**Kick-off: recoil starter for the 170 cm³ engine**

Builders of generators and pumps buy our air-cooled four-stroke and start it by hand. We need a rope-pull recoil starter that bolts to its fan cover.

- **Volume and cost:** 200,000 a year, at no more than 4.50 euros each, assembled.
- **Mounting:** the cover has a flat face of 200 mm diameter, with four M6 threads at 90° on a 185 mm circle. Customers must be able to set the handle's direction in steps of 45°. Apart from its handle, the starter may stand out 70 mm from that face. It may weigh 0.9 kg.
- **Drive:** it turns a steel cup on the flywheel, with 61 mm bore and 68 mm outside. The cup's rim stands 36 mm out from the mounting face. Four windows, 90° apart, are 25 mm long and lie 24 to 32 mm out. No other engine part comes further out than 15 mm. The crankshaft turns clockwise, seen from the engine.
- **Release:** once the engine fires, the starter lets go by itself, and nothing touches the cup.
- **Pull:** cranking takes 5 Nm. The hand should feel no more than 140 N, and get at least 3.5 crankshaft turns from a pull of at most 1.7 m. Rough users pull with 250 N.
- **Return:** the handle goes home by itself and is held there with at least 5 N.
- **Cooling:** all the fan's air enters through the starter. Give it at least 45 cm², with no gap wider than 5 mm.
- **Duty:** outdoors, from -20 to 80 °C, on a shaking engine, for 10,000 pulls. A dealer must be able to replace a broken rope without other new parts.

We have press lines, a paint shop, injection moulding, a small machine shop and assembly benches. Suppliers under contract cover die casting, turning, cold heading, springs, heat treatment, plating, rubber, cord and fasteners.

---

Heights are measured from the starter's outer face towards the engine. The mounting face is at 62 mm.

**1. What the hand allows**
Spring and friction will take some 25 N of the 140 N. That leaves 115 N for 5 Nm, so the rope must pull at 5000/115 = 43.5 mm radius or more. The strength case is 250 N on the outermost rope: 250 × 59.6 mm = 15 Nm.

**2. Two layers on a wide drum**
The drum is 99 mm across and its groove 8.4 mm wide, for two turns of 4 mm rope side by side. Two layers and a part turn on top put the rope's centre at 51.5 to 59.6 mm, so cranking alone needs 97 to 84 N. The reel makes 4.39 turns in 2π × 53.55 × 4.39 = 1.48 m.
- A 70 mm drum needs 5000/37 = 135 N before the spring is counted.
- A single layer keeps the force even, but needs five rope widths, 20.5 mm. The starter would grow to 74 mm deep.

Except where the rope leaves, the housing wall passes both rims at about 3 mm, less than the rope's thickness, so slack rope stays in its groove.

**3. The cup dips into the reel**
The reel's engine side has a recess 93 mm wide and 8 mm deep, and the cup's rim stands in it. The rewind spring lies behind the recess floor, in a chamber moulded on the reel. A flat reel, with its face level with the recess floor, would lie 8 mm lower, where the tapering housing leaves less than 1 mm beside its rims.

**4. A thin shell with a stiff centre**
The housing must carry the post on which the reel turns. A shell of 1.5 mm steel would do that, but weighs about 0.55 kg and takes the starter to about 0.97 kg, over the limit. I use 0.91 mm DC01, about 0.33 kg, and weld a 90 mm disc of 2.28 mm S355 to its floor as the post's anchor. Die-cast aluminium could be as light, but slides for the vents and machining cost more; the cost target decides for drawn sheet.

The floor is dished inwards by 1.2 mm, so the post's 1.1 mm rivet head stays inside the outer face. Eight 7.5 mm holes give the 45° steps.

**5. Two pawls, opposite each other**
One pawl would always push the reel sideways. Two in opposite windows balance. Each swings 32° out of the hub, 4.8 mm into the cup. Drawn in, its tip clears the cup by 2.3 mm.

If one bites alone, it carries 15,000/21.5 = 700 N. On its 10 mm root that is 700/(10 × 3.42) = 20 MPa of pressure. Moist PA6-GF30 breaks at some 110 MPa, and at 80 °C at more than half of that. The raked nose sends this force only 2.5 mm past the root's centre, so the stop takes about a quarter of it.

**6. A dragging plate works the pawls**
Return springs would be two more pieces, and would move the pawls one way only. Instead an acetal plate drags on the fixed post, and closed tracks in it guide a peg on each pawl both ways. The pawls are out after 54° of reel travel. The tracks first run 30° along the circle, so shaking cannot throw the pawls out. Then they climb at 38° or more, so the overrunning cup can push them back.

A wire clip squeezes the slit plate on the post, for an estimated drag of 80 Nmm. The bore is relieved beside the slit, so a cold, shrunken plate springs open instead of wedging.

**7. Bringing the rope home**
The spring is 0.6 × 11.1 mm strip, about 3.92 m long. One turn adds 2π × 206,000 × 0.2/3920 = 66 Nmm. At home it stands 8.5 turns from its free shape: 561 Nmm, or 9.4 N on the rope. At full pull I estimate 890 Nmm, which is 6 × 890/(11.1 × 0.6²) = 1335 MPa.

A 3.05 m strip with the same torque at full pull would have 467 Nmm at home, or 7.8 N, and friction would leave only 4 N of it in the cold. A stronger spring would raise a stress that is already high. The longer strip loses less torque on the way home instead.

Wound solid, the strip makes 26.5 turns. It has 25.4 at full pull, so the rope ends the stroke and the spring's hooks never take the hand's force.

If the rope breaks, the reel runs on backwards. The arbor's tail is therefore a ramp that lifts the inner hook out and lets it catch again.

**8. Air through the wall**
The wall has 36 columns of six slots, 3.6 mm wide. With 144 slots of about 32 mm² and 72 short ones of about 16 mm², the inlet is about 57 cm².

**Making**
- *Housing:* drawn, restruck and trimmed. Vents are pierced after drawing by four wide and three narrow side cams; the narrow cams' slots have round ends. Floor and mouth radii are 4 mm or more.
- *Anchor:* one stroke of a compound die.
- *Post, eyelet:* cold headed; steps must leave the die along the axis.
- *Reel:* PA6-GF30 with 2.5 mm walls. Two slides form the groove and the cover's windows. It is filled through the bore, and the gate is then drilled out.
- *Arbor, friction plate, handle:* moulded in acetal, acetal and polypropylene, with draft. Only the plate needs slides.
- *Pawls:* stamped from 16MnCr5 with half-sheared pegs, case hardened and plated.
- *Spring, clip:* coiled from strip and bent from wire.
- *Spring cover:* cut from 0.8 mm polypropylene.
- *Bought:* 1.7 m of 4 mm braided nylon cord, M6 × 8 pan-head screw, 14 mm washer.

**Assembly**
1. Weld the anchor into the housing and coat both. Rivet in the post and press on the arbor.
2. Roll the eyelet into the wall.
3. Lay the spring in the reel, snap in its cover, and knot and wind the rope.
4. Lower the reel on the post and turn it until the inner hook drops into the arbor's gap.
5. Add the pawls, the plate with its clip, the washer, and the screw with thread lock. The washer clamps on the post, which leaves the reel 0.5 mm of end play.
6. Lead the rope through eyelet and handle, and knot it.
7. Hold the rope in the reel's rim notch and wind in three turns of preload.

**Check against the brief**
- *Mounting, 45° steps:* met.
- *Depth 70 mm:* met, 62 mm.
- *Mass 0.9 kg:* met, 0.85 kg, a few grams more with the coating.
- *Hand force 140 N:* met by calculation for the 3.5 turns asked. 97 N for cranking, 17 N for the spring and some friction make about 120 N at the inner layer. It rises further only in about the last 25° of the reel's travel, where the rope comes to pull straight out from its knot. It passes 140 N there, after at least 3.9 crankshaft turns.
- *3.5 turns within 1.7 m:* met. Up to 54° + 90° passes before a window is caught, which leaves 4.0 turns in 1.48 m.
- *250 N pulls:* pressure in the pawl seats met by calculation. The 2.3 mm wall between each socket and the hub's coring also takes the 700 N, and must be worked out for 80 °C before release. The rest of the load path, above all post and anchor when one pawl bites alone, is to be tested.
- *Clear of the cup:* met. The hub clears it by 1.8 mm, and the pawl tips by about 1.6 mm with their play taken up. The starter should be centred on the cup, with the pawls out, before its screws are tightened.
- *Release when the engine fires:* to be tested, with the reel's rebound.
- *5 N at home:* met by calculation at room temperature, not yet shown in the cold. Friction takes about 2.6 N of the spring's 9.4 N at room temperature, which leaves 6.8 N. At -20 °C on the tightest bore it takes up to 3.8 N, which leaves 5.6 N. That leaves out the spring's set and its strip's thickness tolerance; half a turn of set alone costs 33/59.6 = 0.55 N. The torque at home is to be worked out with both, and the friction, as it is estimated, measured at -20 °C.
- *Air 45 cm², gaps up to 5 mm:* met, 57 cm² through 3.6 mm slots.
- *10,000 pulls, outdoors, up to 80 °C, on a shaking engine:* to be tested, with the plate's drag when hot and the spring's rusting. The spring's inner turns are stressed highest and take a set on the first full pull.
- *Rope replacement:* only the cord is needed; the hook's return after a break is to be tested.
- *4.50 euros:* not costed; pieces and assembly must be priced before release. The drawn shell, the one-piece reel and the tracks in place of return springs serve it.

Over the tolerances the end play may run from 0.2 to 0.8 mm. The pawls move together, so a cup with an odd number of windows will not suit them.

design.py (build123d, millimetres) builds the pieces and their assembly, and ends with product, the parts list, where each made piece names the folder of its shop programs. Its other words: bodies: what moves as one, the first standing still; joins: how the copies of a body hold; joints: a tree, each at 0 in the pose drawn; holds_by: the pair that keeps a setting, or hand, or load; flexible: thin and springy; stops: copies that meet at the end of a range; couples: gears, screws, belts and cables; followers: pushed along until they touch; springs: their two ends; cables: drawn only; order: each copy with the way it comes from, and how far; show: about six seconds of the product at work; stands: false if it is held, hung or bolted down; mounted: what a wall, door or bench holds; set: formed after fitting; pushed: stays until it is moved on; part_of: the larger machine; in_place: wound, tied or threaded where it sits; yearly: how many are made in a year; spec: the ratings, loads, sizes and flows of such a product.

FILE: design.py
"""Recoil starter for a small petrol engine."""

from math import acos, copysign, cos, degrees, radians, tan

from build123d import *


# Housing; the rope leaves along its x axis. The wall passes both rims of the reel closer than the rope is thick
SHEET = 0.91
DEPTH = 62
FLANGE_D = 200
BOLT_CIRCLE, BOLT_HOLE, BOLT_COUNT, BOLT_START = 185, 7.5, 8, -23  # for the M6 screws of the engine's fan cover
CONE_R, CONE_LEAN = 64.5, 16  # inside of the wall, run on to z = 0
FLOOR_FILLET, MOUTH_FILLET = 4, 5
DISH_R, DISH_H, DISH_SLOPE, DISH_FILLET, PILOT_HOLE = 47, 1.2, 30, 3, 11.6  # the floor is dished for the post's rivet head
BULGE_END, END_LEAN, BULGE_SIDE, SIDE_LEAN, BULGE_NOSE, BULGE_BLEND = 68, 4, 68.5, 10, 7, 8
EXIT_ANGLE, EXIT_Y, ROPE_Z = 41, 47, 22.5
VENT_MIDDLE, BANK_GAP, BANK_COLUMNS, VENT_STEP = 206, 11.6, (16, 20), 7.7  # a bank of columns on either side of a gap
VENT_Z, VENT_W, SLOT_COUNT, SLOT_PITCH, SLOT_W, SLOT_SLANT = 42.5, 8.4, 6, 5.3, 3.6, 26
SLOT_CORNER, SLOT_TIP, TIP_AT = 1, 2.2, 0.5
CAM_REACH = 32  # neighbouring columns are pierced from one side, not each square to the wall
VENT_ANGLES = [VENT_MIDDLE + side * (BANK_GAP / 2 + k * VENT_STEP) for side, count in zip((-1, 1), BANK_COLUMNS) for k in range(count)]

# Eyelet: a thick barrel with a bead at each end for the rope to run over
EYE_BORE, EYE_BEAD = 5.5, 2.1
EYE_HOLE, EYE_FLARE = 9.6, 1.5

# Spring anchor
ANCHOR_D, ANCHOR_SHEET, ANCHOR_Z = 90, 2.28, SHEET + DISH_H
KEY_R, KEY_D, KEY_COUNT = 16, 4, 3
LIGHTENING_R, LIGHTENING_D, SPOKE_COUNT = 30, 16, 6
ANCHOR_TOP = ANCHOR_Z + ANCHOR_SHEET

# Post
SPIGOT_AF, RIVET_D, RIVET_H = 10, 15, 1.1
COLLAR_D, COLLAR_TOP = 24, 6.5
JOURNAL_D, JOURNAL_TOP, STEP_H = 14, 26.5, 2
TIP_D, POST_TOP, CHAMFER = 10, 35, 0.4
THREAD_D, TAP_DRILL, THREAD_DEPTH, DRILL_DEPTH, DRILL_POINT = 6, 5, 10, 13, 1.5  # M6

# Spring arbor
ARBOR_R, ARBOR_WALL, ARBOR_WRAP, ARBOR_NOSE, ARBOR_TOP = 15.5, 3, 210, 182, 18
TAIL_R, TAIL_BEND, TAIL_BORE, TAIL_RISE = 7.5, 90, 20.4, 3
ARBOR_FOOT_R, ARBOR_BORE, ARBOR_LEAD, ARBOR_LEAD_ANGLE, KEY_TIGHT, KEY_H = 19, 24.4, 2, 30, 0.1, 2

# Mouldings
WALL, DRAFT, LEAST_DRAFT, ROOT_FILLET = 2.5, 1, 0.6, 0.7

# Reel; the notch lies on its x axis
REEL_ANGLE = 39
REEL_R, RIM_Z, RIM_STEP, FACE_R, FACE_Z = 69, 28, 0.6, 64, 29
RECESS_R, RECESS_FLOOR_R, RECESS_Z = 46.5, 44, 21
HUB_R, HUB_TOP = 28.5, 35.2  # inside the engine's cup, of 61 bore, whose windows lie in opposite pairs
RIB_COUNT, RIB_START, RIB_FOOT, RIB_H, RIB_SLOPE = 6, 30, 2.2, 1.2, 25
POCKET_IN, POCKET_OUT, POCKET_W, POCKET_WALL, POCKET_H = 46.7, 64, 27, 1.7, 6.2
KNOT_AT, KNOT_HOLE = (-56, 3), 4.6
KNOT_SLOT_L = 9
BOX_X, BOX_L, BOX_W, BOX_H, BOX_WALL = -43, 5, 10, 4, 1.2
NOTCH_W, RAMP_R, RAMP_DEPTH = 4.2, 61, 1.2
PEG_R, PEG_D, PEG_H = 56, 4.4, 6
ARROW_AT, ARROW_R, ARROW_TURN, ARROW_DEPTH = (-50.5, -24.5), 3.3, 83, 0.3
DRUM_R, FLANGE_R, GROOVE_W, GROOVE_FLARE = 49.5, 66, 8.4, 0.4
BORE_D, BOSS_D, WELL_D, WELL_Z = 14.3, 18.8, 22, 29
SEAT_Z, CORING_DEPTH, WEB_RIB_W = 31.5, 3, 1.6
CHAMBER_R, CHAMBER_Z, CHAMBER_WALL, HOOK_GAP, HOOK_POST_D = 41.5, 5.3, 2.2, 6, 4.4
WEB_Z = RECESS_Z - WALL
GROOVE_TOP = FACE_Z - WALL
GROOVE_Z = GROOVE_TOP - GROOVE_W
FLANGE_Z = GROOVE_Z - WALL

# Rewind spring: 7/16 inch strip, preloaded 3 turns in its chamber (8.5 from its free shape) for 9.4 N on the rope
STRIP_T, STRIP_W, SPRING_Z = 0.6, 11.112, 7.1
SPRING_TURNS, SPRING_WIND, SPRING_OUT, OUTER_PITCH = 21, 8.5, 41.1, 0.9
HOOK_R, HOOK_LEG = 2.7, 4
SPRING_IN = ARBOR_R + STRIP_T / 2
INNER_HOOK = SPRING_IN - HOOK_R

# Spring cover
COVER_T, COVER_HOLE, COVER_Z, COVER_PLAY = 0.8, 41, 6.2, 0.1
EAR_Y, EAR_W, EAR_L = 24, 6, 1.5

# Pawl and its seat, each about the pawl's root, with the pawl drawn in. The raked nose sends the cup's force 2.5 mm past the root's centre
PAWL_R, PAWL_ANGLE, PAWL_SWING = 19, -12, 32
PAWL_SHEET, PAWL_ROOT_D, PAWL_BACK, PAWL_CORNER, PAWL_PLAY = 3.42, 10, 0.5, 1.8, 0.2
PAWL_OUTLINE = [(0, -0.7), (-7.5, -6), (-9.5, -10), (-9.5, -18.7), (-1.2, -23.5), (PAWL_BACK, -12), (PAWL_BACK, 0)]
PAWL_PEG_AT, PAWL_PEG_D, PAWL_PEG_H = (-4.5, -11), 3.6, 2
SEAT_WALL, STOP_L = [(0, 0), (-7.9, -5.6), (-10, -10), (-10, -28), (15, -28)], 11.5
STOP_ROUND = 0.5

# Friction plate; the slit opens along its x axis
PLATE_ANGLE = 47
PLATE_D, PLATE_T, PLATE_Z = 55, 2, 35.3
PAD_R, PAD_H, PAD_SLOPE, PAD_CORNER = 23, 1.5, 30, 1.5
PAD_OUTLINE = [(18, -14.5), (13, -10.5), (16.5, -6), (16.5, -1.2), (-15.5, -1.2), (-15.5, -5.5), (-30, -5.5), (-25, -23), (-10, -20.5)]
PANEL_AT, PANEL_L, PANEL_W, PANEL_DEPTH = (-0.5, 12.5), 23, 7, 0.4
SLIT_W, KEY_SLIT_W, KEYHOLE_R, KEYHOLE_D = 1, 1.5, 19.5, 3
DIMPLE_R, DIMPLE_D = 24.5, 3.5
HEAD_ROOM_D = 14.6
CUP_D, NECK_D, NECK_Z, END_PLAY = 18.4, 14.7, 29.4, 0.4
CLIP_SEAT_D, CLIP_Z = 14, 31.2
RELIEF_W, RELIEF_DEPTH = 9, 0.3
TRACK_W, TRACK_DEPTH, TRACK_START, TRACK_DWELL, TRACK_SLOPE, RAMP_L = 4.2, 2.1, 0.8, 30, 38, 8.7
CUP_FLOOR = POST_TOP - END_PLAY

# Friction clip: bent tighter than it sits, it pinches the plate on the post's dry tip with 27 N, for a drag of 80 Nmm
CLIP_WIRE, CLIP_WRAP, CLIP_FREE = 1.3, 250, 14
CLIP_LEAD_R, CLIP_LEAD = 2.6, 55
CLIP_R = (CLIP_SEAT_D + CLIP_WIRE) / 2

# Handle; z runs along the rope from the tip of the stem
STEM_L, STEM_ROOT_D, STEM_BLEND = 38.5, 15, 5
GRIP_L, GRIP_W, GRIP_CORNER, GRIP_ROUND = 82, 19, 3.5, 6
GRIP_SEAM, GRIP_ENDS, GRIP_TOP, GRIP_STEP = 52, 61.5, 64.5, 0.35
LABEL_L, LABEL_DEPTH = 36, 0.35
FLUTE_ANGLES, FLUTE_D, FLUTE_DEPTH, FLUTE_FROM = (5, 25, 45), 1.6, 0.35, 14
STEM_TIP_D, STEM_CHAMFER, STEM_BORE, STEM_NEST, GRIP_RIB_X, KNOT_FLOOR = 13.5, 0.7, 8.8, 0.5, 18, 3.5
ROPE_LEAD = 1.5
KNOT_SEAT = STEM_L + WALL
STEM_AT = SHEET + EYE_FLARE - STEM_NEST  # from the inside of the wall

# Rope
ROPE_D, ROPE_PITCH, ROPE_TURNS = 4, 4.05, 4
HARD_PULL = 250  # N
KNOT_PATH = [(0, 0, -3), (0, 0, 3.5), (0, 0, 7.5), (3.5, -3, 10), (4, -6, 8.5), (2.5, -8, 4), (-0.5, -6, 2.5), (-4, -2.5, 3.5),
             (-3, 3, 3.5), (1.5, 4, 3.5), (3, 3, 4), (4, -1.5, 5), (0, -5, 6.5), (-0.5, -7, 7.5), (0, -14, 9)]
KNOT_FOOT = 0.5  # where the knot bears
COIL_R = DRUM_R + ROPE_PITCH  # between the two full layers
LAYER_R = COIL_R + 1.5 * ROPE_PITCH  # the last part turn lies on top of them

# Centre screw, ISO 7045 M6x8, and its washer, NF E 25-514 M6
WASHER_D, WASHER_HOLE, WASHER_T = 14, 6.4, 1.2
SCREW_L, HEAD_D, HEAD_H, HEAD_RIM = 8, 12, 4.6, 2
CROSS_L, CROSS_W, CROSS_DEPTH, CROSS_SLOPE, CROSS_ANGLE = 6.8, 1.2, 3.2, 55, 30

ON_FLOOR = (Align.CENTER, Align.CENTER, Align.MIN)
HANGING = (Align.CENTER, Align.CENTER, Align.MAX)
RIGHT, LEFT = (Align.MIN, Align.CENTER), (Align.MAX, Align.CENTER)


def lean(height, angle=DRAFT):
    return height * tan(radians(angle))


def turned(point, angle):
    return Vector(point).rotate(Axis.Z, angle)


# A pawl's peg, drawn in. Its track first runs along the circle, so that neither shaking nor the reel's rebound
# throws the pawl out, and then climbs so steeply that the overrunning cup can push the pawl back.
PAWL_PIVOT = Vector(PAWL_R, 0)
PEG_IN = PAWL_PIVOT + Vector(PAWL_PEG_AT)
PEG_OUT = PAWL_PIVOT + turned(PAWL_PEG_AT, PAWL_SWING)
RAMP_FROM_AXIS = PEG_IN.length * cos(radians(TRACK_SLOPE)) - (TRACK_W - PAWL_PEG_D) / 2
PLATE_LAG = round(TRACK_DWELL - TRACK_SLOPE + degrees(acos(RAMP_FROM_AXIS / PEG_OUT.length)) + PEG_IN.get_angle(PEG_OUT))

# The eyelet's place on the bulge's end wall, and the place of a vent column in the cone
EXIT = Pos(BULGE_END - lean(DEPTH - ROPE_Z, END_LEAN), EXIT_Y, ROPE_Z) * Rot(Y=END_LEAN) * Plane.YZ.location
VENT_WALL = Plane((CONE_R + lean(VENT_Z, CONE_LEAN), 0, VENT_Z), x_dir=(0, 1, 0), z_dir=(1, 0, -lean(1, CONE_LEAN))).offset(SHEET / 2)


def draw_form(grow):
    """The shape of the housing's inside, grown by a thickness: cone with dished floor, rope bulge and flange."""
    floor, mouth = SHEET - grow, DEPTH - grow
    cone_r = CONE_R + grow / cos(radians(CONE_LEAN))
    side = BULGE_SIDE + grow / cos(radians(SIDE_LEAN))
    dish_r = DISH_R - lean(grow, DISH_SLOPE / 2)
    with BuildPart() as form:
        with BuildSketch(Plane.YZ):
            Polygon((0, floor), (side - lean(DEPTH - floor, SIDE_LEAN), floor), (side - lean(grow, SIDE_LEAN), mouth), (0, mouth), align=None)
        extrude(amount=FLANGE_D / 2)
        split(bisect_by=Plane(EXIT).offset(grow), keep=Keep.BOTTOM)
        with Locations((0, 0, floor)):
            Cone(cone_r + lean(floor, CONE_LEAN), cone_r + lean(mouth, CONE_LEAN), mouth - floor, rotation=(0, 0, 180), align=ON_FLOOR)
        upright = form.edges().filter_by(lambda e: e.bounding_box().size.Z > DEPTH / 2 and e.center().X > 0)
        fillet(upright.filter_by(GeomType.LINE), BULGE_NOSE + grow)
        fillet(form.edges().filter_by(lambda e: e in upright), BULGE_BLEND - grow)
        fillet(form.edges().group_by(Axis.Z)[0], FLOOR_FILLET + grow)
        with Locations((0, 0, floor)):
            Cone(dish_r + lean(DISH_H, 90 - DISH_SLOPE), dish_r, DISH_H, align=ON_FLOOR, mode=Mode.SUBTRACT)
        foot, *_, top = form.edges(Select.LAST).sort_by(Axis.Z)
        fillet(foot, DISH_FILLET + grow)
        fillet(top, DISH_FILLET - grow)
        with Locations((0, 0, mouth)):
            Cylinder(FLANGE_D / 2, SHEET, align=ON_FLOOR)
        fillet(form.faces().filter_by(Plane.XY).sort_by(Axis.Z)[-2].inner_wires()[0].edges(), MOUTH_FILLET - grow)
    return form.part


def vent_way(angle):
    """The side from which a column is pierced: by one of four wide cams, or by a narrow one between two of them."""
    narrow = VENT_MIDDLE + 90 * round((angle - VENT_MIDDLE) / 90)
    return narrow if abs(angle - narrow) < 45 - CAM_REACH else narrow + copysign(45, angle - narrow)


def vent_slots(angle):
    """The corners of each slot of a column, as centre and diameter. The first and the last slot run out to a tip."""
    wide = round(vent_way(angle) - VENT_MIDDLE) % 90
    corner = SLOT_CORNER if wide else SLOT_W / 2  # a narrow cam's slots have round ends
    way = turned((1, 0), SLOT_SLANT)
    reach, rise = way * (VENT_W / 2 - corner) / way.X, Vector(0, (SLOT_W / 2 - corner) / way.X)
    end = [(reach + side * rise, 2 * corner) for side in ((1, -1) if wide else (0,))]
    tip = (turned(way, 90) * (SLOT_W - SLOT_TIP) / 2 - way * TIP_AT, SLOT_TIP)
    shapes = [[tip, *end], *[[*[(-at, d) for at, d in end], *end]] * (SLOT_COUNT - 2), [(-at, d) for at, d in (tip, *end)]]
    return [[(turned(VENT_WALL.from_local_coords(place.position + at), angle), d) for at, d in shape]
            for place, shape in zip(GridLocations(0, SLOT_PITCH, 1, SLOT_COUNT).local_locations, shapes)]


def vent_punches(angle):
    view = Plane(turned(VENT_WALL.origin, angle), x_dir=turned((0, 1), vent_way(angle)), z_dir=turned((1, 0), vent_way(angle)))
    with BuildPart() as punches:
        for slot in vent_slots(angle):
            with BuildSketch(view):
                for at, d in slot:
                    with Locations(tuple(view.to_local_coords(at))[:2]):
                        Circle(d / 2)
                make_hull()
        extrude(amount=1.5 * VENT_W, both=True)
    return punches.part


def make_housing():
    with BuildPart() as housing:
        add(draw_form(SHEET))
        add(draw_form(0), mode=Mode.SUBTRACT)
        Hole(PILOT_HOLE / 2)
        with PolarLocations(BOLT_CIRCLE / 2, BOLT_COUNT, BOLT_START):
            Hole(BOLT_HOLE / 2)
        with Locations(EXIT):
            Cylinder(EYE_HOLE / 2, 4 * SHEET, mode=Mode.SUBTRACT)
        add([vent_punches(angle) for angle in VENT_ANGLES], mode=Mode.SUBTRACT)
    return housing.part


def make_eyelet():
    """Its headed bead lies on the inside of the wall, at z = 0; the lip of its barrel is rolled over outside."""
    bore = EYE_BORE / 2
    with BuildPart() as eyelet:
        with BuildSketch(Plane.XZ):
            with BuildLine():
                bead = JernArc((bore, 0), (0, -1), EYE_BEAD, 180)
                flare = JernArc((bore, SHEET), (0, 1), EYE_FLARE, -180)
                Polyline(bead @ 1, (EYE_HOLE / 2, 0), (EYE_HOLE / 2, SHEET), flare @ 1)
                Line(bead @ 0, flare @ 0)
            make_face()
        revolve(axis=Axis.Z)
    return eyelet.part


def make_spring_anchor():
    """Spreads the post's load over the floor, and keys post and arbor."""
    with BuildPart() as anchor:
        with BuildSketch():
            Circle(ANCHOR_D / 2)
            RegularPolygon(SPIGOT_AF / 2, 6, major_radius=False, mode=Mode.SUBTRACT)
            with PolarLocations(KEY_R, KEY_COUNT):
                Circle(KEY_D / 2, mode=Mode.SUBTRACT)
            with PolarLocations(LIGHTENING_R, SPOKE_COUNT, 180 / SPOKE_COUNT):
                Circle(LIGHTENING_D / 2, mode=Mode.SUBTRACT)
        extrude(amount=ANCHOR_SHEET)
    return anchor.part


def post_profile():
    """Half section of the post above the anchor: collar, journal and tip. The journal tapers like the reel's bore."""
    foot = JOURNAL_D / 2 + lean(WELL_Z - COLLAR_TOP, LEAST_DRAFT)
    head = JOURNAL_D / 2 + lean(WELL_Z - JOURNAL_TOP, LEAST_DRAFT)
    return [(COLLAR_D / 2, ANCHOR_TOP), (COLLAR_D / 2, COLLAR_TOP), (foot, COLLAR_TOP), (head, JOURNAL_TOP), (TIP_D / 2, JOURNAL_TOP + STEP_H),
            (TIP_D / 2, POST_TOP - CHAMFER), (TIP_D / 2 - CHAMFER, POST_TOP), (0, POST_TOP)]


def make_post():
    with BuildPart() as post:
        with BuildSketch(Plane.XZ):
            Polygon((0, ANCHOR_TOP), *post_profile(), align=None)
            with Locations((0, POST_TOP)):
                Polygon((0, 0), (0, -DRILL_DEPTH - DRILL_POINT), (TAP_DRILL / 2, -DRILL_DEPTH), (TAP_DRILL / 2, -THREAD_DEPTH),
                        (THREAD_D / 2, -THREAD_DEPTH), (THREAD_D / 2, 0), align=None, mode=Mode.SUBTRACT)
        revolve(axis=Axis.Z)

        # The six-sided spigot goes through anchor and floor, and is riveted over in the dish
        with BuildSketch(Plane.XY.offset(ANCHOR_Z)):
            RegularPolygon(SPIGOT_AF / 2, 6, major_radius=False)
        extrude(amount=ANCHOR_SHEET)
        with Locations((0, 0, DISH_H)):
            Cylinder(PILOT_HOLE / 2, SHEET, align=ON_FLOOR)
            Cylinder(RIVET_D / 2, RIVET_H, align=HANGING)
        fillet(post.edges().sort_by(Axis.Z)[0], RIVET_H / 2)
    return post.part


def make_spring_arbor():
    """The spring winds down on this open ring. Its cone centres the first turn; the hook drops into the gap and catches the wall's nose.

    The wall's tail curls in as a ramp, which lifts the hook out when the reel runs on backward, as it does when the rope breaks.
    """
    lead = ARBOR_LEAD / tan(radians(ARBOR_LEAD_ANGLE))
    with BuildPart() as arbor:
        with BuildSketch(Plane.XY.offset(COLLAR_TOP)):
            with BuildLine(mode=Mode.PRIVATE) as wall:
                ring = CenterArc((0, 0), ARBOR_R - ARBOR_WALL / 2, ARBOR_NOSE, -ARBOR_WRAP)
                JernArc(ring @ 1, ring % 1, TAIL_R, -TAIL_BEND)
            SlotArc(wall.wire(), ARBOR_WALL)
            Circle(TAIL_BORE / 2, mode=Mode.SUBTRACT)
        extrude(amount=ARBOR_TOP - COLLAR_TOP, taper=LEAST_DRAFT)
        with BuildSketch(Plane.XZ), Locations((ARBOR_R, ARBOR_TOP)):
            Polygon((0, 0), (-ARBOR_LEAD, 0), (0, -lead), align=None)
        revolve(axis=Axis.Z, mode=Mode.SUBTRACT)
        with Locations((0, 0, COLLAR_TOP)):  # the tail rises clear of the post's collar
            Cone(ARBOR_BORE / 2, TAIL_BORE / 2, TAIL_RISE, align=ON_FLOOR, mode=Mode.SUBTRACT)

        # Foot, with pegs that are pressed into the anchor
        with BuildSketch(Plane.XY.offset(ANCHOR_TOP)):
            Circle(ARBOR_FOOT_R)
            Circle(ARBOR_BORE / 2, mode=Mode.SUBTRACT)
        extrude(amount=COLLAR_TOP - ANCHOR_TOP)
        with Locations((0, 0, ANCHOR_TOP)), PolarLocations(KEY_R, KEY_COUNT):
            Cylinder((KEY_D + KEY_TIGHT) / 2, KEY_H, align=HANGING)
        chamfer(arbor.edges().group_by(Axis.Z)[0], CHAMFER)
    return arbor.part


def pawl_outline():
    with BuildSketch() as outline:
        Polygon(*PAWL_OUTLINE, align=None)
        Circle(PAWL_ROOT_D / 2)
        fillet(outline.vertices().filter_by(lambda v: v.Y < -1), PAWL_CORNER)
    return outline.sketch


def make_pawl():
    with BuildPart() as pawl:
        extrude(pawl_outline(), PAWL_SHEET)
        with Locations(PAWL_PEG_AT):  # half sheared: a peg above, a pit below
            Cylinder(PAWL_PEG_D / 2, PAWL_SHEET + PAWL_PEG_H, align=ON_FLOOR)
            Cylinder(PAWL_PEG_D / 2, PAWL_PEG_H, align=ON_FLOOR, mode=Mode.SUBTRACT)
    return pawl.part


def pawl_seat():
    """The room in which a pawl swings: a socket for its root, a wall behind its belly, and a stop for its back."""
    stop = [turned(p, PAWL_SWING) for p in ((HUB_R, -STOP_L), (PAWL_BACK, -STOP_L), (PAWL_BACK, 0))]
    with BuildSketch() as seat:
        Circle(PAWL_ROOT_D / 2 + PAWL_PLAY)
        Polygon(*SEAT_WALL, *stop, align=None)
        fillet(seat.vertices().sort_by_distance((0, 0))[:2], PAWL_CORNER)
    return seat.sketch


def hub_coring():
    """The hollow in the hub's top, from one pawl's socket to the wall behind the other's belly."""
    near, far = (turned(PAWL_PIVOT + Vector(p) - Vector(WALL, 0), 180) for p in SEAT_WALL[2:4])
    with BuildSketch() as coring:
        Polygon((0, 0), (HUB_R, 0), (HUB_R, HUB_R), far, near, align=None)
        Circle(HUB_R - WALL, mode=Mode.INTERSECT)
        Circle(WELL_D / 2 + WALL, mode=Mode.SUBTRACT)
        with Locations(PAWL_PIVOT):
            Circle(PAWL_ROOT_D / 2 + WALL, mode=Mode.SUBTRACT)
        fillet(coring.vertices(), 2 * ROOT_FILLET)
    return coring.sketch


def pocket_plan(inset, z):
    with BuildSketch(Plane.XY.offset(z)) as plan:
        with Locations((inset - POCKET_OUT, 0)):
            Rectangle(POCKET_OUT / 2, POCKET_W - 2 * inset, align=RIGHT)
        Circle(POCKET_IN + inset, mode=Mode.SUBTRACT)
        fillet(plan.vertices(), ROOT_FILLET)
    return plan.sketch


def ear_windows(length=2 * DRUM_R):
    with BuildPart() as windows:
        with Locations((0, 0, COVER_Z + COVER_T / 2)), GridLocations(0, 2 * EAR_Y, 1, 2):
            Box(length, EAR_W + 4 * COVER_PLAY, COVER_T + 2 * COVER_PLAY)
    return windows.part

def make_reel():
    deck, well, hub_foot = SEAT_Z - WALL, WELL_Z - WALL, HUB_R + lean(HUB_TOP - RECESS_Z)
    chamber_lean = lean(WEB_Z - CHAMBER_Z, LEAST_DRAFT)
    with BuildPart() as reel:
        with BuildSketch(Plane.XZ) as profile:
            Polygon(
                # Spring side, outward: boss, well, hub, web and drum
                (BORE_D / 2 + lean(WELL_Z - COLLAR_TOP, LEAST_DRAFT), COLLAR_TOP), (BOSS_D / 2, COLLAR_TOP),
                (BOSS_D / 2 + lean(well - COLLAR_TOP), well), (WELL_D / 2 + WALL, well), (WELL_D / 2 + WALL + lean(WALL), deck),
                (HUB_R - WALL, deck), (hub_foot - WALL, WEB_Z), (DRUM_R - WALL, WEB_Z),
                (DRUM_R - WALL + lean(WEB_Z - FLANGE_Z), FLANGE_Z), (FLANGE_R, FLANGE_Z),
                # Rope groove
                (FLANGE_R, GROOVE_Z - GROOVE_FLARE), (DRUM_R, GROOVE_Z), (DRUM_R, GROOVE_TOP), (REEL_R, GROOVE_TOP + GROOVE_FLARE),
                # Engine side, inward: rim, face, recess, hub and well
                (REEL_R, RIM_Z), (FACE_R + RIM_STEP, FACE_Z - RIM_STEP), (FACE_R, FACE_Z), (RECESS_R, FACE_Z),
                (RECESS_FLOOR_R, RECESS_Z), (hub_foot, RECESS_Z), (HUB_R, HUB_TOP),
                (WELL_D / 2 + lean(HUB_TOP - WELL_Z), HUB_TOP), (WELL_D / 2, WELL_Z), (BORE_D / 2, WELL_Z), align=None)
            Polygon((CHAMBER_R, WEB_Z), (CHAMBER_R + chamber_lean, CHAMBER_Z),
                    (CHAMBER_R + CHAMBER_WALL - chamber_lean, CHAMBER_Z), (CHAMBER_R + CHAMBER_WALL, WEB_Z), align=None)
            fillet(profile.vertices().filter_by(lambda v: BOSS_D / 2 < v.X < RECESS_R and FLANGE_Z < v.Y < HUB_TOP or v.X == DRUM_R), ROOT_FILLET)
        revolve(axis=Axis.Z)

        # Windows for the cover's ears and a gap in the wall of the spring's chamber, and the post for the outer hook
        add(ear_windows(), mode=Mode.SUBTRACT)
        with BuildSketch(Plane.XY.offset(WEB_Z)), Locations((-CHAMBER_R, HOOK_GAP / 2)):
            Rectangle(4 * CHAMBER_WALL, HOOK_GAP)
        extrude(amount=CHAMBER_Z - WEB_Z, taper=-DRAFT, mode=Mode.SUBTRACT)
        with BuildSketch(Plane.XY.offset(WEB_Z)), Locations((-SPRING_OUT - HOOK_R, HOOK_R - (STRIP_T + HOOK_POST_D) / 2)):
            Circle(HOOK_POST_D / 2)
        extrude(amount=CHAMBER_Z - WEB_Z, taper=LEAST_DRAFT)

        # Ribs under the hub, and in the recess
        with BuildSketch(Plane.XY.offset(deck)), PolarLocations(BOSS_D / 2 - 1, RIB_COUNT, RIB_START):
            Rectangle(HUB_R - BOSS_D / 2, WEB_RIB_W, align=RIGHT)
        extrude(amount=WEB_Z - deck, taper=DRAFT)
        with BuildSketch(Plane.XY.offset(RECESS_Z)), PolarLocations(HUB_R - 1, RIB_COUNT, RIB_START):
            Rectangle(RECESS_R - HUB_R, RIB_FOOT, align=RIGHT)
        extrude(amount=RIB_H, taper=RIB_SLOPE)

        # Pawl seats, with a round-bottomed groove at the foot of each stop, and the coring between them
        with BuildSketch(Plane.XY.offset(SEAT_Z)), PolarLocations(PAWL_R, 2, PAWL_ANGLE - REEL_ANGLE):
            add(pawl_seat())
        extrude(amount=HUB_TOP - SEAT_Z, taper=-LEAST_DRAFT, mode=Mode.SUBTRACT)
        with Locations((0, 0, SEAT_Z)), PolarLocations(PAWL_R, 2, PAWL_ANGLE - REEL_ANGLE):
            with Locations(Rot(Z=PAWL_SWING) * Pos(PAWL_BACK - STOP_ROUND, -STOP_L) * Rot(X=90)):
                Cylinder(STOP_ROUND, STOP_L, mode=Mode.SUBTRACT)
        with BuildSketch(Plane.XY.offset(HUB_TOP)), PolarLocations(0, 2, PAWL_ANGLE - REEL_ANGLE):
            add(hub_coring())
        extrude(amount=-CORING_DEPTH, taper=DRAFT, mode=Mode.SUBTRACT)

        # Knot pocket, with a slot that leads the rope down to the drum
        extrude(pocket_plan(0, RIM_Z), FACE_Z + POCKET_H - RIM_Z, taper=DRAFT)
        extrude(pocket_plan(POCKET_WALL, FACE_Z + POCKET_H), -POCKET_H, taper=DRAFT, mode=Mode.SUBTRACT)
        with BuildSketch(Plane.XY.offset(FACE_Z)), Locations(KNOT_AT), Locations((-KNOT_HOLE / 2, 0)):
            SlotOverall(KNOT_SLOT_L, KNOT_HOLE, align=RIGHT)
        extrude(amount=-WALL, mode=Mode.SUBTRACT)

        # Box over the hook post
        with BuildSketch(Plane.XY.offset(RECESS_Z)), Locations((BOX_X, 0)):
            RectangleRounded(BOX_L, BOX_W, 1)
        extrude(amount=BOX_H, taper=DRAFT)
        with BuildSketch(Plane.XY.offset(RECESS_Z + BOX_H)), Locations((BOX_X, 0)):
            RectangleRounded(BOX_L - 2 * BOX_WALL, BOX_W - 2 * BOX_WALL, 0.5)
        extrude(amount=-BOX_H, taper=DRAFT, mode=Mode.SUBTRACT)

        # Notch and peg, which hold the rope while the spring is wound
        with BuildSketch(Plane.XY.offset(FACE_Z)), Locations((FACE_R, 0)):
            SlotOverall(2 * (REEL_R - FACE_R), NOTCH_W, align=RIGHT)
        extrude(amount=-WALL, mode=Mode.SUBTRACT)
        with BuildSketch(Plane.XY.offset(FACE_Z)), Locations((RAMP_R, 0)):
            Rectangle(REEL_R - RAMP_R, NOTCH_W, align=RIGHT)
        extrude(amount=-RAMP_DEPTH, mode=Mode.SUBTRACT)
        with BuildSketch(Plane.XY.offset(FACE_Z)), Locations((PEG_R, 0)):
            Circle(PEG_D / 2)
        extrude(amount=PEG_H, taper=2 * DRAFT)

        # Arrow head beside the pocket
        with BuildSketch(Plane.XY.offset(FACE_Z)), Locations(ARROW_AT):
            RegularPolygon(ARROW_R, 3, rotation=ARROW_TURN)
        extrude(amount=-ARROW_DEPTH, taper=45, mode=Mode.SUBTRACT)
    return reel.part


def spring_radii():
    """The spiral's half turns, from the inside: open near the post and close near the wall."""
    halves = 2 * SPRING_TURNS
    gain = SPRING_OUT - SPRING_IN - OUTER_PITCH * SPRING_TURNS
    reach = [SPRING_IN + OUTER_PITCH * k / 2 + gain * (1 - (1 - k / halves) ** 2) for k in range(halves + 1)]
    return [(a + b) / 2 for a, b in zip(reach, reach[1:])]


def make_rewind_spring():
    with BuildPart() as spring:
        with BuildSketch():
            with BuildLine():
                run = Line((HOOK_R - INNER_HOOK, HOOK_LEG), (HOOK_R - INNER_HOOK, 0))
                for radius in (HOOK_R, *spring_radii()):
                    run = JernArc(run @ 1, run % 1, radius, -180)
                run = JernArc(run @ 1, run % 1, HOOK_R, 180)
                Line(run @ 1, run @ 1 + run % 1 * HOOK_LEG)
            trace(line_width=STRIP_T)
        extrude(amount=STRIP_W)
    return spring.part


def make_spring_cover():
    """Keeps the coil in the reel; it is bowed to spring its four ears into the chamber's windows."""
    with BuildPart() as cover:
        with BuildSketch():
            with GridLocations(0, 2 * EAR_Y, 1, 2):
                Rectangle(2 * DRUM_R, EAR_W)
            Circle(CHAMBER_R + EAR_L, mode=Mode.INTERSECT)
            Circle(CHAMBER_R - COVER_PLAY)
            Circle(COVER_HOLE / 2, mode=Mode.SUBTRACT)
        extrude(amount=COVER_T)
    return cover.part


def track_plan():
    """The two tracks in which the pawls' pegs run. They go on past the pawls' stops, so the pegs never carry the drive."""
    knee = turned(PEG_IN, -TRACK_DWELL)
    end = knee + turned(knee.normalized() * RAMP_L, TRACK_SLOPE - 90)
    with BuildSketch(mode=Mode.PRIVATE) as track:
        with BuildLine(mode=Mode.PRIVATE):
            dwell = RadiusArc(turned(PEG_IN, -TRACK_START), knee, PEG_IN.length)
        SlotArc(dwell, TRACK_W)
        SlotCenterPoint((knee + end) / 2, end, TRACK_W)
        fillet(track.vertices().sort_by_distance(knee * (1 + TRACK_W / knee.length))[0], TRACK_W)
    with BuildSketch(Plane.XY.offset(PLATE_Z)) as plan, PolarLocations(0, 2, PAWL_ANGLE - PLATE_ANGLE):
        add(track.sketch)
    return plan.sketch


def make_friction_plate():
    cup_z, face, top = CUP_FLOOR - PLATE_T, PLATE_Z + PLATE_T, PLATE_Z + PLATE_T + PAD_H
    with BuildPart() as plate:
        # Neck with the clip's groove, cup and disc; the bore is drawn as the clip closes it on the post
        with BuildSketch(Plane.XZ) as profile:
            Polygon((TIP_D / 2, NECK_Z), (NECK_D / 2, NECK_Z), (NECK_D / 2, cup_z), (CUP_D / 2, cup_z),
                    (CUP_D / 2, PLATE_Z), (PLATE_D / 2, PLATE_Z), (PLATE_D / 2, face), (TIP_D / 2, face), align=None)
            fillet(profile.vertices().filter_by(lambda v: v.X < PAD_R and v.Y < face), ROOT_FILLET)
            with Locations((CLIP_R, CLIP_Z)):
                Circle(CLIP_WIRE / 2, mode=Mode.SUBTRACT)
        revolve(axis=Axis.Z)

        # Two pads cover the tracks
        with BuildSketch(mode=Mode.PRIVATE) as pad:
            with BuildLine():
                Polyline(*PAD_OUTLINE)
                RadiusArc(PAD_OUTLINE[-1], PAD_OUTLINE[0], -PAD_R)
            make_face()
            fillet(pad.vertices(), PAD_CORNER)
        with BuildSketch(Plane.XY.offset(face)), PolarLocations(0, 2):
            add(pad.sketch)
        extrude(amount=PAD_H, taper=PAD_SLOPE)
        Cylinder(PLATE_D / 2, top, align=ON_FLOOR, mode=Mode.INTERSECT)
        extrude(track_plan(), TRACK_DEPTH, mode=Mode.SUBTRACT)

        # Panel, dimple, and the room for the washer and the screw's head
        with BuildSketch(Plane.XY.offset(top)), Locations(PANEL_AT):
            Rectangle(PANEL_L, PANEL_W)
        with BuildSketch(Plane.XY.offset(face)), Locations((-DIMPLE_R, 0)):
            Circle(DIMPLE_D / 2)
        extrude(amount=-PANEL_DEPTH, taper=45, mode=Mode.SUBTRACT)
        with BuildSketch(Plane.XY.offset(CUP_FLOOR)):
            Circle(HEAD_ROOM_D / 2)
        extrude(amount=top - CUP_FLOOR, taper=-DRAFT, mode=Mode.SUBTRACT)

        # The slit lets the two halves spring about the keyhole. The bore is relieved beside it, so that the post can't wedge there
        with BuildSketch(Plane.XY.offset(NECK_Z)):
            SlotOverall(TIP_D + 2 * RELIEF_DEPTH, RELIEF_W)
            Rectangle(PLATE_D, SLIT_W, align=RIGHT)
            Rectangle(KEYHOLE_R, KEY_SLIT_W, align=LEFT)
            with Locations((-KEYHOLE_R, 0)):
                Circle(KEYHOLE_D / 2)
        extrude(amount=top - NECK_Z, mode=Mode.SUBTRACT)
    return plate.part


def clip_path():
    with BuildLine() as path:
        ring = CenterArc((0, 0), CLIP_R, 180 - CLIP_WRAP / 2, CLIP_WRAP)
        JernArc(ring @ 1, ring % 1, CLIP_LEAD_R, -CLIP_LEAD)
        JernArc(ring @ 0, -(ring % 0), CLIP_LEAD_R, CLIP_LEAD)
    return path.wire()


def make_friction_clip():
    path = clip_path()
    with BuildPart() as clip:
        with BuildSketch(Plane(path @ 0, z_dir=path % 0)):
            Circle(CLIP_WIRE / 2)
        sweep(path=path)
    return clip.part


def grip_bar(inset, top):
    """The bar of the T, with its underside rounded for the fingers."""
    with BuildPart() as bar:
        with BuildSketch(Plane.XY.offset(top)):
            Rectangle(GRIP_L - 2 * inset, GRIP_W - 2 * inset)
        extrude(amount=STEM_L + inset - top, taper=LEAST_DRAFT if inset else DRAFT)
        fillet(bar.edges().filter_by(Axis.X).group_by(Axis.Z)[0], GRIP_ROUND - inset)
        fillet(bar.edges().filter_by(lambda e: abs(e.center().X) > GRIP_L / 4 and e.center().Z < top - 1), GRIP_CORNER - inset)
    return bar.part


def make_handle():
    round_y, round_z = GRIP_W / 2 - lean(GRIP_SEAM - STEM_L - GRIP_ROUND) - GRIP_ROUND, STEM_L + GRIP_ROUND
    flute = (0, FLUTE_DEPTH - GRIP_ROUND - FLUTE_D / 2)
    with BuildPart() as handle:
        # Bar and stem, with flutes under the fingers
        add(grip_bar(0, GRIP_SEAM))
        Cone(STEM_TIP_D / 2, STEM_ROOT_D / 2, round_z, align=ON_FLOOR)
        fillet(handle.edges(Select.NEW), STEM_BLEND)
        chamfer(handle.edges().sort_by(Axis.Z)[0], STEM_CHAMFER)
        with BuildSketch(Plane.YZ.offset(FLUTE_FROM), Plane.YZ.offset(-GRIP_L / 2)):
            with Locations([Vector(side * round_y, round_z) + turned(flute, side * a) for a in FLUTE_ANGLES for side in (1, -1)]):
                Circle(FLUTE_D / 2)
        extrude(amount=GRIP_L / 2 - FLUTE_FROM, mode=Mode.SUBTRACT)

        # Crown, with a panel on each side
        with BuildSketch(Plane.XY.offset(GRIP_SEAM)):
            RectangleRounded(GRIP_L - 2 * GRIP_STEP, GRIP_W - 2 * GRIP_STEP, GRIP_CORNER - GRIP_STEP)
            with GridLocations(0, GRIP_W, 1, 2):
                Rectangle(LABEL_L, 2 * (GRIP_STEP + LABEL_DEPTH), mode=Mode.SUBTRACT)
        extrude(amount=GRIP_TOP + 1 - GRIP_SEAM, taper=LEAST_DRAFT)
        with BuildSketch(Plane.XZ):
            with BuildLine():
                crown = ThreePointArc((-GRIP_L / 2, GRIP_ENDS), (0, GRIP_TOP), (GRIP_L / 2, GRIP_ENDS))
                Polyline(crown @ 1, (GRIP_L / 2, 2 * GRIP_TOP), (-GRIP_L / 2, 2 * GRIP_TOP), crown @ 0)
            make_face()
        extrude(amount=GRIP_W, both=True, mode=Mode.SUBTRACT)

        # Hollow with two ribs, the knot's floor, the stem's bore, and a nest for the eyelet
        with BuildPart(mode=Mode.SUBTRACT):
            add(grip_bar(WALL, GRIP_TOP + 1))
            with BuildSketch(Plane.XY.offset(STEM_L)), GridLocations(2 * GRIP_RIB_X, 0, 2, 1):
                Rectangle(WEB_RIB_W, GRIP_W)
            extrude(amount=GRIP_ENDS - STEM_L, taper=LEAST_DRAFT, mode=Mode.SUBTRACT)
        Cone(STEM_BORE / 2, STEM_BORE / 2 - lean(STEM_L, LEAST_DRAFT), KNOT_SEAT - KNOT_FLOOR, align=ON_FLOOR, mode=Mode.SUBTRACT)
        Hole(KNOT_HOLE / 2)
        chamfer(handle.edges(Select.LAST).sort_by(Axis.Z)[0], ROPE_LEAD)
        with Locations((0, 0, SHEET - STEM_AT)):
            Torus(EYE_BORE / 2 + EYE_FLARE, EYE_FLARE, mode=Mode.SUBTRACT)
    return handle.part


def overhand_knot():
    with BuildPart() as knot:
        with BuildLine():
            Spline(*KNOT_PATH, tangents=((0, 0, 1), (0.3, -1, 0)))
        with BuildSketch(Plane(KNOT_PATH[0])):
            Circle(ROPE_D / 2)
        sweep()
    return knot.part


def make_rope():
    """What lies on the reel: the knot, and the four full turns in two layers."""
    with BuildPart() as rope:
        with BuildSketch(Plane.XZ), Locations((COIL_R, (GROOVE_Z + GROOVE_TOP) / 2)):
            with GridLocations(ROPE_PITCH, ROPE_PITCH, 2, 2):
                Circle(ROPE_D / 2)
            Rectangle(ROPE_PITCH, ROPE_PITCH)
        revolve(axis=Axis.Z)
        with Locations((*KNOT_AT, FACE_Z - KNOT_FOOT)):
            add(overhand_knot())
    return rope.part


def make_rope_end():
    """What lies in the handle: the other knot, and the run through stem and eyelet."""
    with BuildPart() as end:
        with Locations(Pos(Z=KNOT_SEAT - KNOT_FOOT) * Rot(Z=90)):
            add(overhand_knot())
        with BuildSketch(Plane.XY.offset(-STEM_AT)):
            Circle(ROPE_D / 2)
        extrude(amount=STEM_AT + KNOT_SEAT - KNOT_FOOT + KNOT_PATH[0][2])
    return end.part


def make_washer():
    with BuildPart() as washer:
        Cylinder(WASHER_D / 2, WASHER_T, align=ON_FLOOR)
        Hole(WASHER_HOLE / 2)
    return washer.part


def make_centre_screw():
    with BuildPart() as screw:
        with BuildSketch(Plane.XZ):
            with BuildLine():
                side = Polyline((0, HEAD_H), (0, -SCREW_L), (THREAD_D / 2, -SCREW_L), (THREAD_D / 2, 0), (HEAD_D / 2, 0), (HEAD_D / 2, HEAD_RIM))
                TangentArc(side @ 0, side @ 1, tangent=(1, 0))
            make_face()
        revolve(axis=Axis.Z)
        for plane in (Plane.XZ, Plane.YZ):
            with BuildSketch(plane), Locations((0, HEAD_H)):
                Trapezoid(CROSS_L, CROSS_DEPTH, CROSS_SLOPE, rotation=180, align=(Align.CENTER, Align.MIN))
            extrude(amount=CROSS_W / 2, both=True, mode=Mode.SUBTRACT)
    return screw.part


# Places
UP, DOWN = (0, 0, 1), (0, 0, -1)
AT_EXIT, AT_REEL, AT_PLATE = Rot(Z=EXIT_ANGLE), Rot(Z=REEL_ANGLE), Rot(Z=PLATE_ANGLE)
AT_EYELET = AT_EXIT * EXIT
AT_HANDLE = AT_EYELET * Pos(Z=STEM_AT)
PULL = Plane(AT_EYELET).z_dir
PAWL_TURNS = (PAWL_ANGLE, PAWL_ANGLE + 180)
HOOK_Z = SPRING_Z + STRIP_W / 2

# The rope's free run, from where it leaves the outer layer to the eyelet
EYE = AT_EYELET.position - Vector(0, 0, ROPE_Z)
ROPE_OFF = turned(EYE.normalized() * LAYER_R, degrees(acos(LAYER_R / EYE.length)))

# The rope has run out when its full turns are off and the knot faces the eyelet
REEL_RANGE = 360 * ROPE_TURNS + EYE.get_angle(turned(KNOT_AT, REEL_ANGLE))
STROKE = radians(REEL_RANGE) * COIL_R

if __name__ == "__main__":
    pawl = make_pawl()
    assembly = Compound(children=[
        AT_EXIT * make_housing(),  # Housing-1
        AT_REEL * Pos(Z=ANCHOR_Z) * make_spring_anchor(),  # Spring anchor-1
        AT_REEL * make_post(),  # Post-1
        AT_REEL * make_spring_arbor(),  # Spring arbor-1
        AT_EYELET * make_eyelet(),  # Eyelet-1
        AT_REEL * make_reel(),  # Reel-1
        AT_REEL * Pos(Z=SPRING_Z) * make_rewind_spring(),  # Rewind spring-1
        AT_REEL * Pos(Z=COVER_Z) * make_spring_cover(),  # Spring cover-1
        AT_REEL * make_rope(),  # Rope-1
        *[Rot(Z=turn) * Pos(PAWL_R, 0, SEAT_Z) * pawl for turn in PAWL_TURNS],  # Pawl
        AT_PLATE * make_friction_plate(),  # Friction plate-1
        AT_PLATE * Pos(Z=CLIP_Z) * make_friction_clip(),  # Friction clip-1
        Pos(Z=POST_TOP) * make_washer(),  # Washer-1
        Pos(Z=POST_TOP + WASHER_T) * Rot(Z=CROSS_ANGLE) * make_centre_screw(),  # Centre screw, thread lock-1
        AT_HANDLE * make_handle(),  # Handle-1
        AT_HANDLE * make_rope_end(),  # Rope end-1
    ])

product = {
    "name": "Recoil starter",
    "yearly": 200000,
    "part_of": "petrol engine",
    "stands": False,
    "mounted": ["Housing-1"],  # its flange is bolted to the engine's fan cover

    "pieces": {
        "Housing": {"folder": "housing", "material": "steel DC01", "finish": "#1a2022 paint"},
        "Spring anchor": {"folder": "spring_anchor", "material": "structural steel S355", "finish": "#1a2022 paint"},
        # The post's journal is greased; its tip, on which the plate drags, stays dry
        "Post": {"folder": "post", "material": "cold-heading steel C10C", "finish": "zinc steel", "set": True,
                 "threads": [{"male": False, "d": THREAD_D, "pitch": 1, "from": [0, 0, POST_TOP], "to": [0, 0, POST_TOP - THREAD_DEPTH]}]},
        "Spring arbor": {"folder": "spring_arbor", "material": "acetal (POM)", "finish": "white plastic"},
        "Eyelet": {"folder": "eyelet", "material": "cold-heading steel C10C", "finish": "blackened steel", "set": True},
        "Reel": {"folder": "reel", "material": "PA6-GF30", "finish": "#22272c plastic"},
        "Rewind spring": {"folder": "rewind_spring", "material": "spring steel", "finish": "blackened steel", "flexible": True},
        "Spring cover": {"folder": "spring_cover", "material": "PP", "finish": "white plastic", "flexible": True},
        "Pawl": {"folder": "pawl", "material": "case-hardening steel 16MnCr5", "finish": "zinc steel"},
        "Friction plate": {"folder": "friction_plate", "material": "acetal (POM)", "finish": "#2a3036 plastic"},
        "Friction clip": {"folder": "friction_clip", "material": "spring steel", "finish": "blackened steel", "flexible": True},
        "Handle": {"folder": "handle", "material": "PP", "finish": "#1a2020 plastic"},
        "Washer": {"bought": "plain washer NF E 25-514 M, 6.4 x 14 x 1.2, black zinc plated", "material": "steel", "finish": "blackened steel", "grams": 1},
        "Centre screw, thread lock": {"bought": "ISO7045 M6x8", "finish": "zinc steel"},
        # Rope, Rope end and the cable between them are one cord
        "Rope": {"bought": "braided nylon starter cord 4 mm, 1.7 m", "material": "nylon cord", "finish": "white", "grams": 16},
        "Rope end": {"bought": "braided nylon starter cord 4 mm, outer end of the same length", "material": "nylon cord", "finish": "white", "grams": 1},
    },
    "bodies": {
        "frame": ["Housing-1", "Spring anchor-1", "Post-1", "Spring arbor-1", "Eyelet-1", "Washer-1", "Centre screw, thread lock-1"],
        "reel": ["Reel-1", "Spring cover-1", "Rope-1"],
        "plate": ["Friction plate-1", "Friction clip-1"],
        "pawl 1": ["Pawl-1"],
        "pawl 2": ["Pawl-2"],
        "handle": ["Handle-1", "Rope end-1"],
    },
    "joins": [
        ["Spring anchor-1", "Housing-1", "weld"],  # a spot weld at the end of each spoke, with a pin through both centre holes
        ["Post-1", "Spring anchor-1", "stake"],  # riveted through anchor and floor, after they are painted
        ["Post-1", "Housing-1", "stake"],
        ["Spring arbor-1", "Spring anchor-1", "press"],
        ["Eyelet-1", "Housing-1", "stake"],  # rolled over the wall
        ["Spring cover-1", "Reel-1", "snap"],
        ["Rope-1", "Reel-1", "linked"],  # knotted in the pocket and wound on the drum
        ["Rope end-1", "Handle-1", "tie"],  # a stopper knot behind the hole
        ["Friction clip-1", "Friction plate-1", "snap"],
    ],
    "joints": [
        {"name": "reel", "type": "hinge", "on": "frame", "moves": "reel", "at": [0, 0, ROPE_Z], "axis": DOWN, "range": [0, REEL_RANGE]},
        # The handle has no guide: it hangs on the rope, which ends the pull by coming taut on its knot in the reel
        {"name": "pull", "type": "slide", "on": "frame", "moves": "handle", "at": AT_HANDLE.position, "axis": PULL, "range": [0, STROKE]},
        # The plate turns on the post, not on the reel: the clip squeezes it there, so it lags either way and then slips
        {"name": "lag", "type": "hinge", "on": "reel", "moves": "plate", "at": [0, 0, CLIP_Z], "axis": UP, "range": [0, PLATE_LAG],
         "holds_by": ["Friction plate-1", "Post-1"]},
        *[{"name": f"pawl {k}", "type": "hinge", "on": "reel", "moves": f"pawl {k}", "at": turned((PAWL_R, 0, SEAT_Z + PAWL_SHEET / 2), turn),
           "axis": UP, "range": [0, PAWL_SWING]} for k, turn in enumerate(PAWL_TURNS, 1)],
    ],
    "stops": [
        {"joint": "pull", "at": 0, "between": ["Handle-1", "Eyelet-1"]},
        {"joint": "lag", "at": 0, "between": ["Friction plate-1", "Pawl-1"]},
        *[{"joint": f"pawl {k}", "at": PAWL_SWING, "between": [f"Pawl-{k}", "Reel-1"]} for k in (1, 2)],
    ],
    "followers": [{"joint": f"pawl {k}", "between": [f"Pawl-{k}", "Friction plate-1"], "pushed": True} for k in (1, 2)],
    # The rope only pulls, and the spring brings it home. Its radius falls from 60 to 52 and is taken at its mean
    "couples": [{"follows": "reel", "drive": "pull", "ratio": REEL_RANGE / STROKE, "drum": "Reel-1", "between": ["Rope-1", "Rope end-1"]}],
    "springs": [{"copy": "Rewind spring-1", "from": ["frame", turned((-INNER_HOOK, -HOOK_R, HOOK_Z), REEL_ANGLE)],
                 "to": ["reel", turned((-SPRING_OUT - HOOK_R, HOOK_R, HOOK_Z), REEL_ANGLE)]}],
    "cables": [{"d": ROPE_D, "finish": "white", "through": [["frame", (ROPE_OFF.X, ROPE_OFF.Y, ROPE_Z), (EYE - ROPE_OFF).normalized()],
                                                            ["frame", AT_EYELET.position, PULL], ["handle", AT_HANDLE.position, PULL]]}],
    "order": [
        {"put": ["Housing-1"]},
        {"put": ["Spring anchor-1"], "from": UP, "travel": 60},
        {"put": ["Post-1"], "from": UP, "travel": 65},
        {"put": ["Spring arbor-1"], "from": UP, "travel": 60},
        {"put": ["Eyelet-1"], "from": -PULL, "travel": 20},
        {"group": "wound reel", "steps": [
            {"put": ["Reel-1"]},
            {"put": ["Rewind spring-1"], "from": DOWN, "travel": 20},
            {"put": ["Spring cover-1"], "from": DOWN, "travel": 10},
            {"put": ["Rope-1"], "in_place": "wound"}]},
        # The reel is turned until the unwound spring's hook drops into the arbor's gap; the preload is wound in last, at the notch
        {"put": ["@wound reel"], "from": UP, "travel": 60},
        {"put": ["Pawl-1", "Pawl-2"], "from": UP, "travel": 30},
        {"group": "clipped plate", "steps": [
            {"put": ["Friction plate-1"]},
            {"put": ["Friction clip-1"], "from": DOWN, "travel": 10}]},
        {"put": ["@clipped plate"], "from": UP, "travel": 30},
        {"put": ["Washer-1"], "from": UP, "travel": 30},
        {"put": ["Centre screw, thread lock-1"], "from": UP, "travel": 35},
        {"put": ["Handle-1"], "from": PULL, "travel": 40},
        {"put": ["Rope end-1"], "in_place": "tied"},
    ],
    "show": [
        {"move": {"pull": radians(PLATE_LAG) * COIL_R, "lag": PLATE_LAG}, "seconds": 1.5},
        {"move": {"pull": radians(360) * COIL_R}, "seconds": 1.5},
        {"move": {"pull": radians(360 - PLATE_LAG) * COIL_R, "lag": 0}, "seconds": 1},
        {"move": {"pull": 0}, "seconds": 2},
    ],
    "spec": {
        "size": [FLANGE_D, None, DEPTH],
        "grams": 845,
        "use": "outdoor",
        "celsius": [-20, 80],
        "mates": [["Housing-1", f"PCD {BOLT_CIRCLE}"]],
        # The pawls hand the reel's torque to the cup on the flywheel, which belongs to the engine
        "work": [{"drive": "pull", "by": "arm", "out": "reel", "travel": 360 * ROPE_TURNS, "newtons": 4900}],
        "loads": [{"on": "Handle-1", "newtons": HARD_PULL, "way": PULL}, {"joint": "reel", "newton_metres": HARD_PULL * COIL_R / 1000}],
    },
}
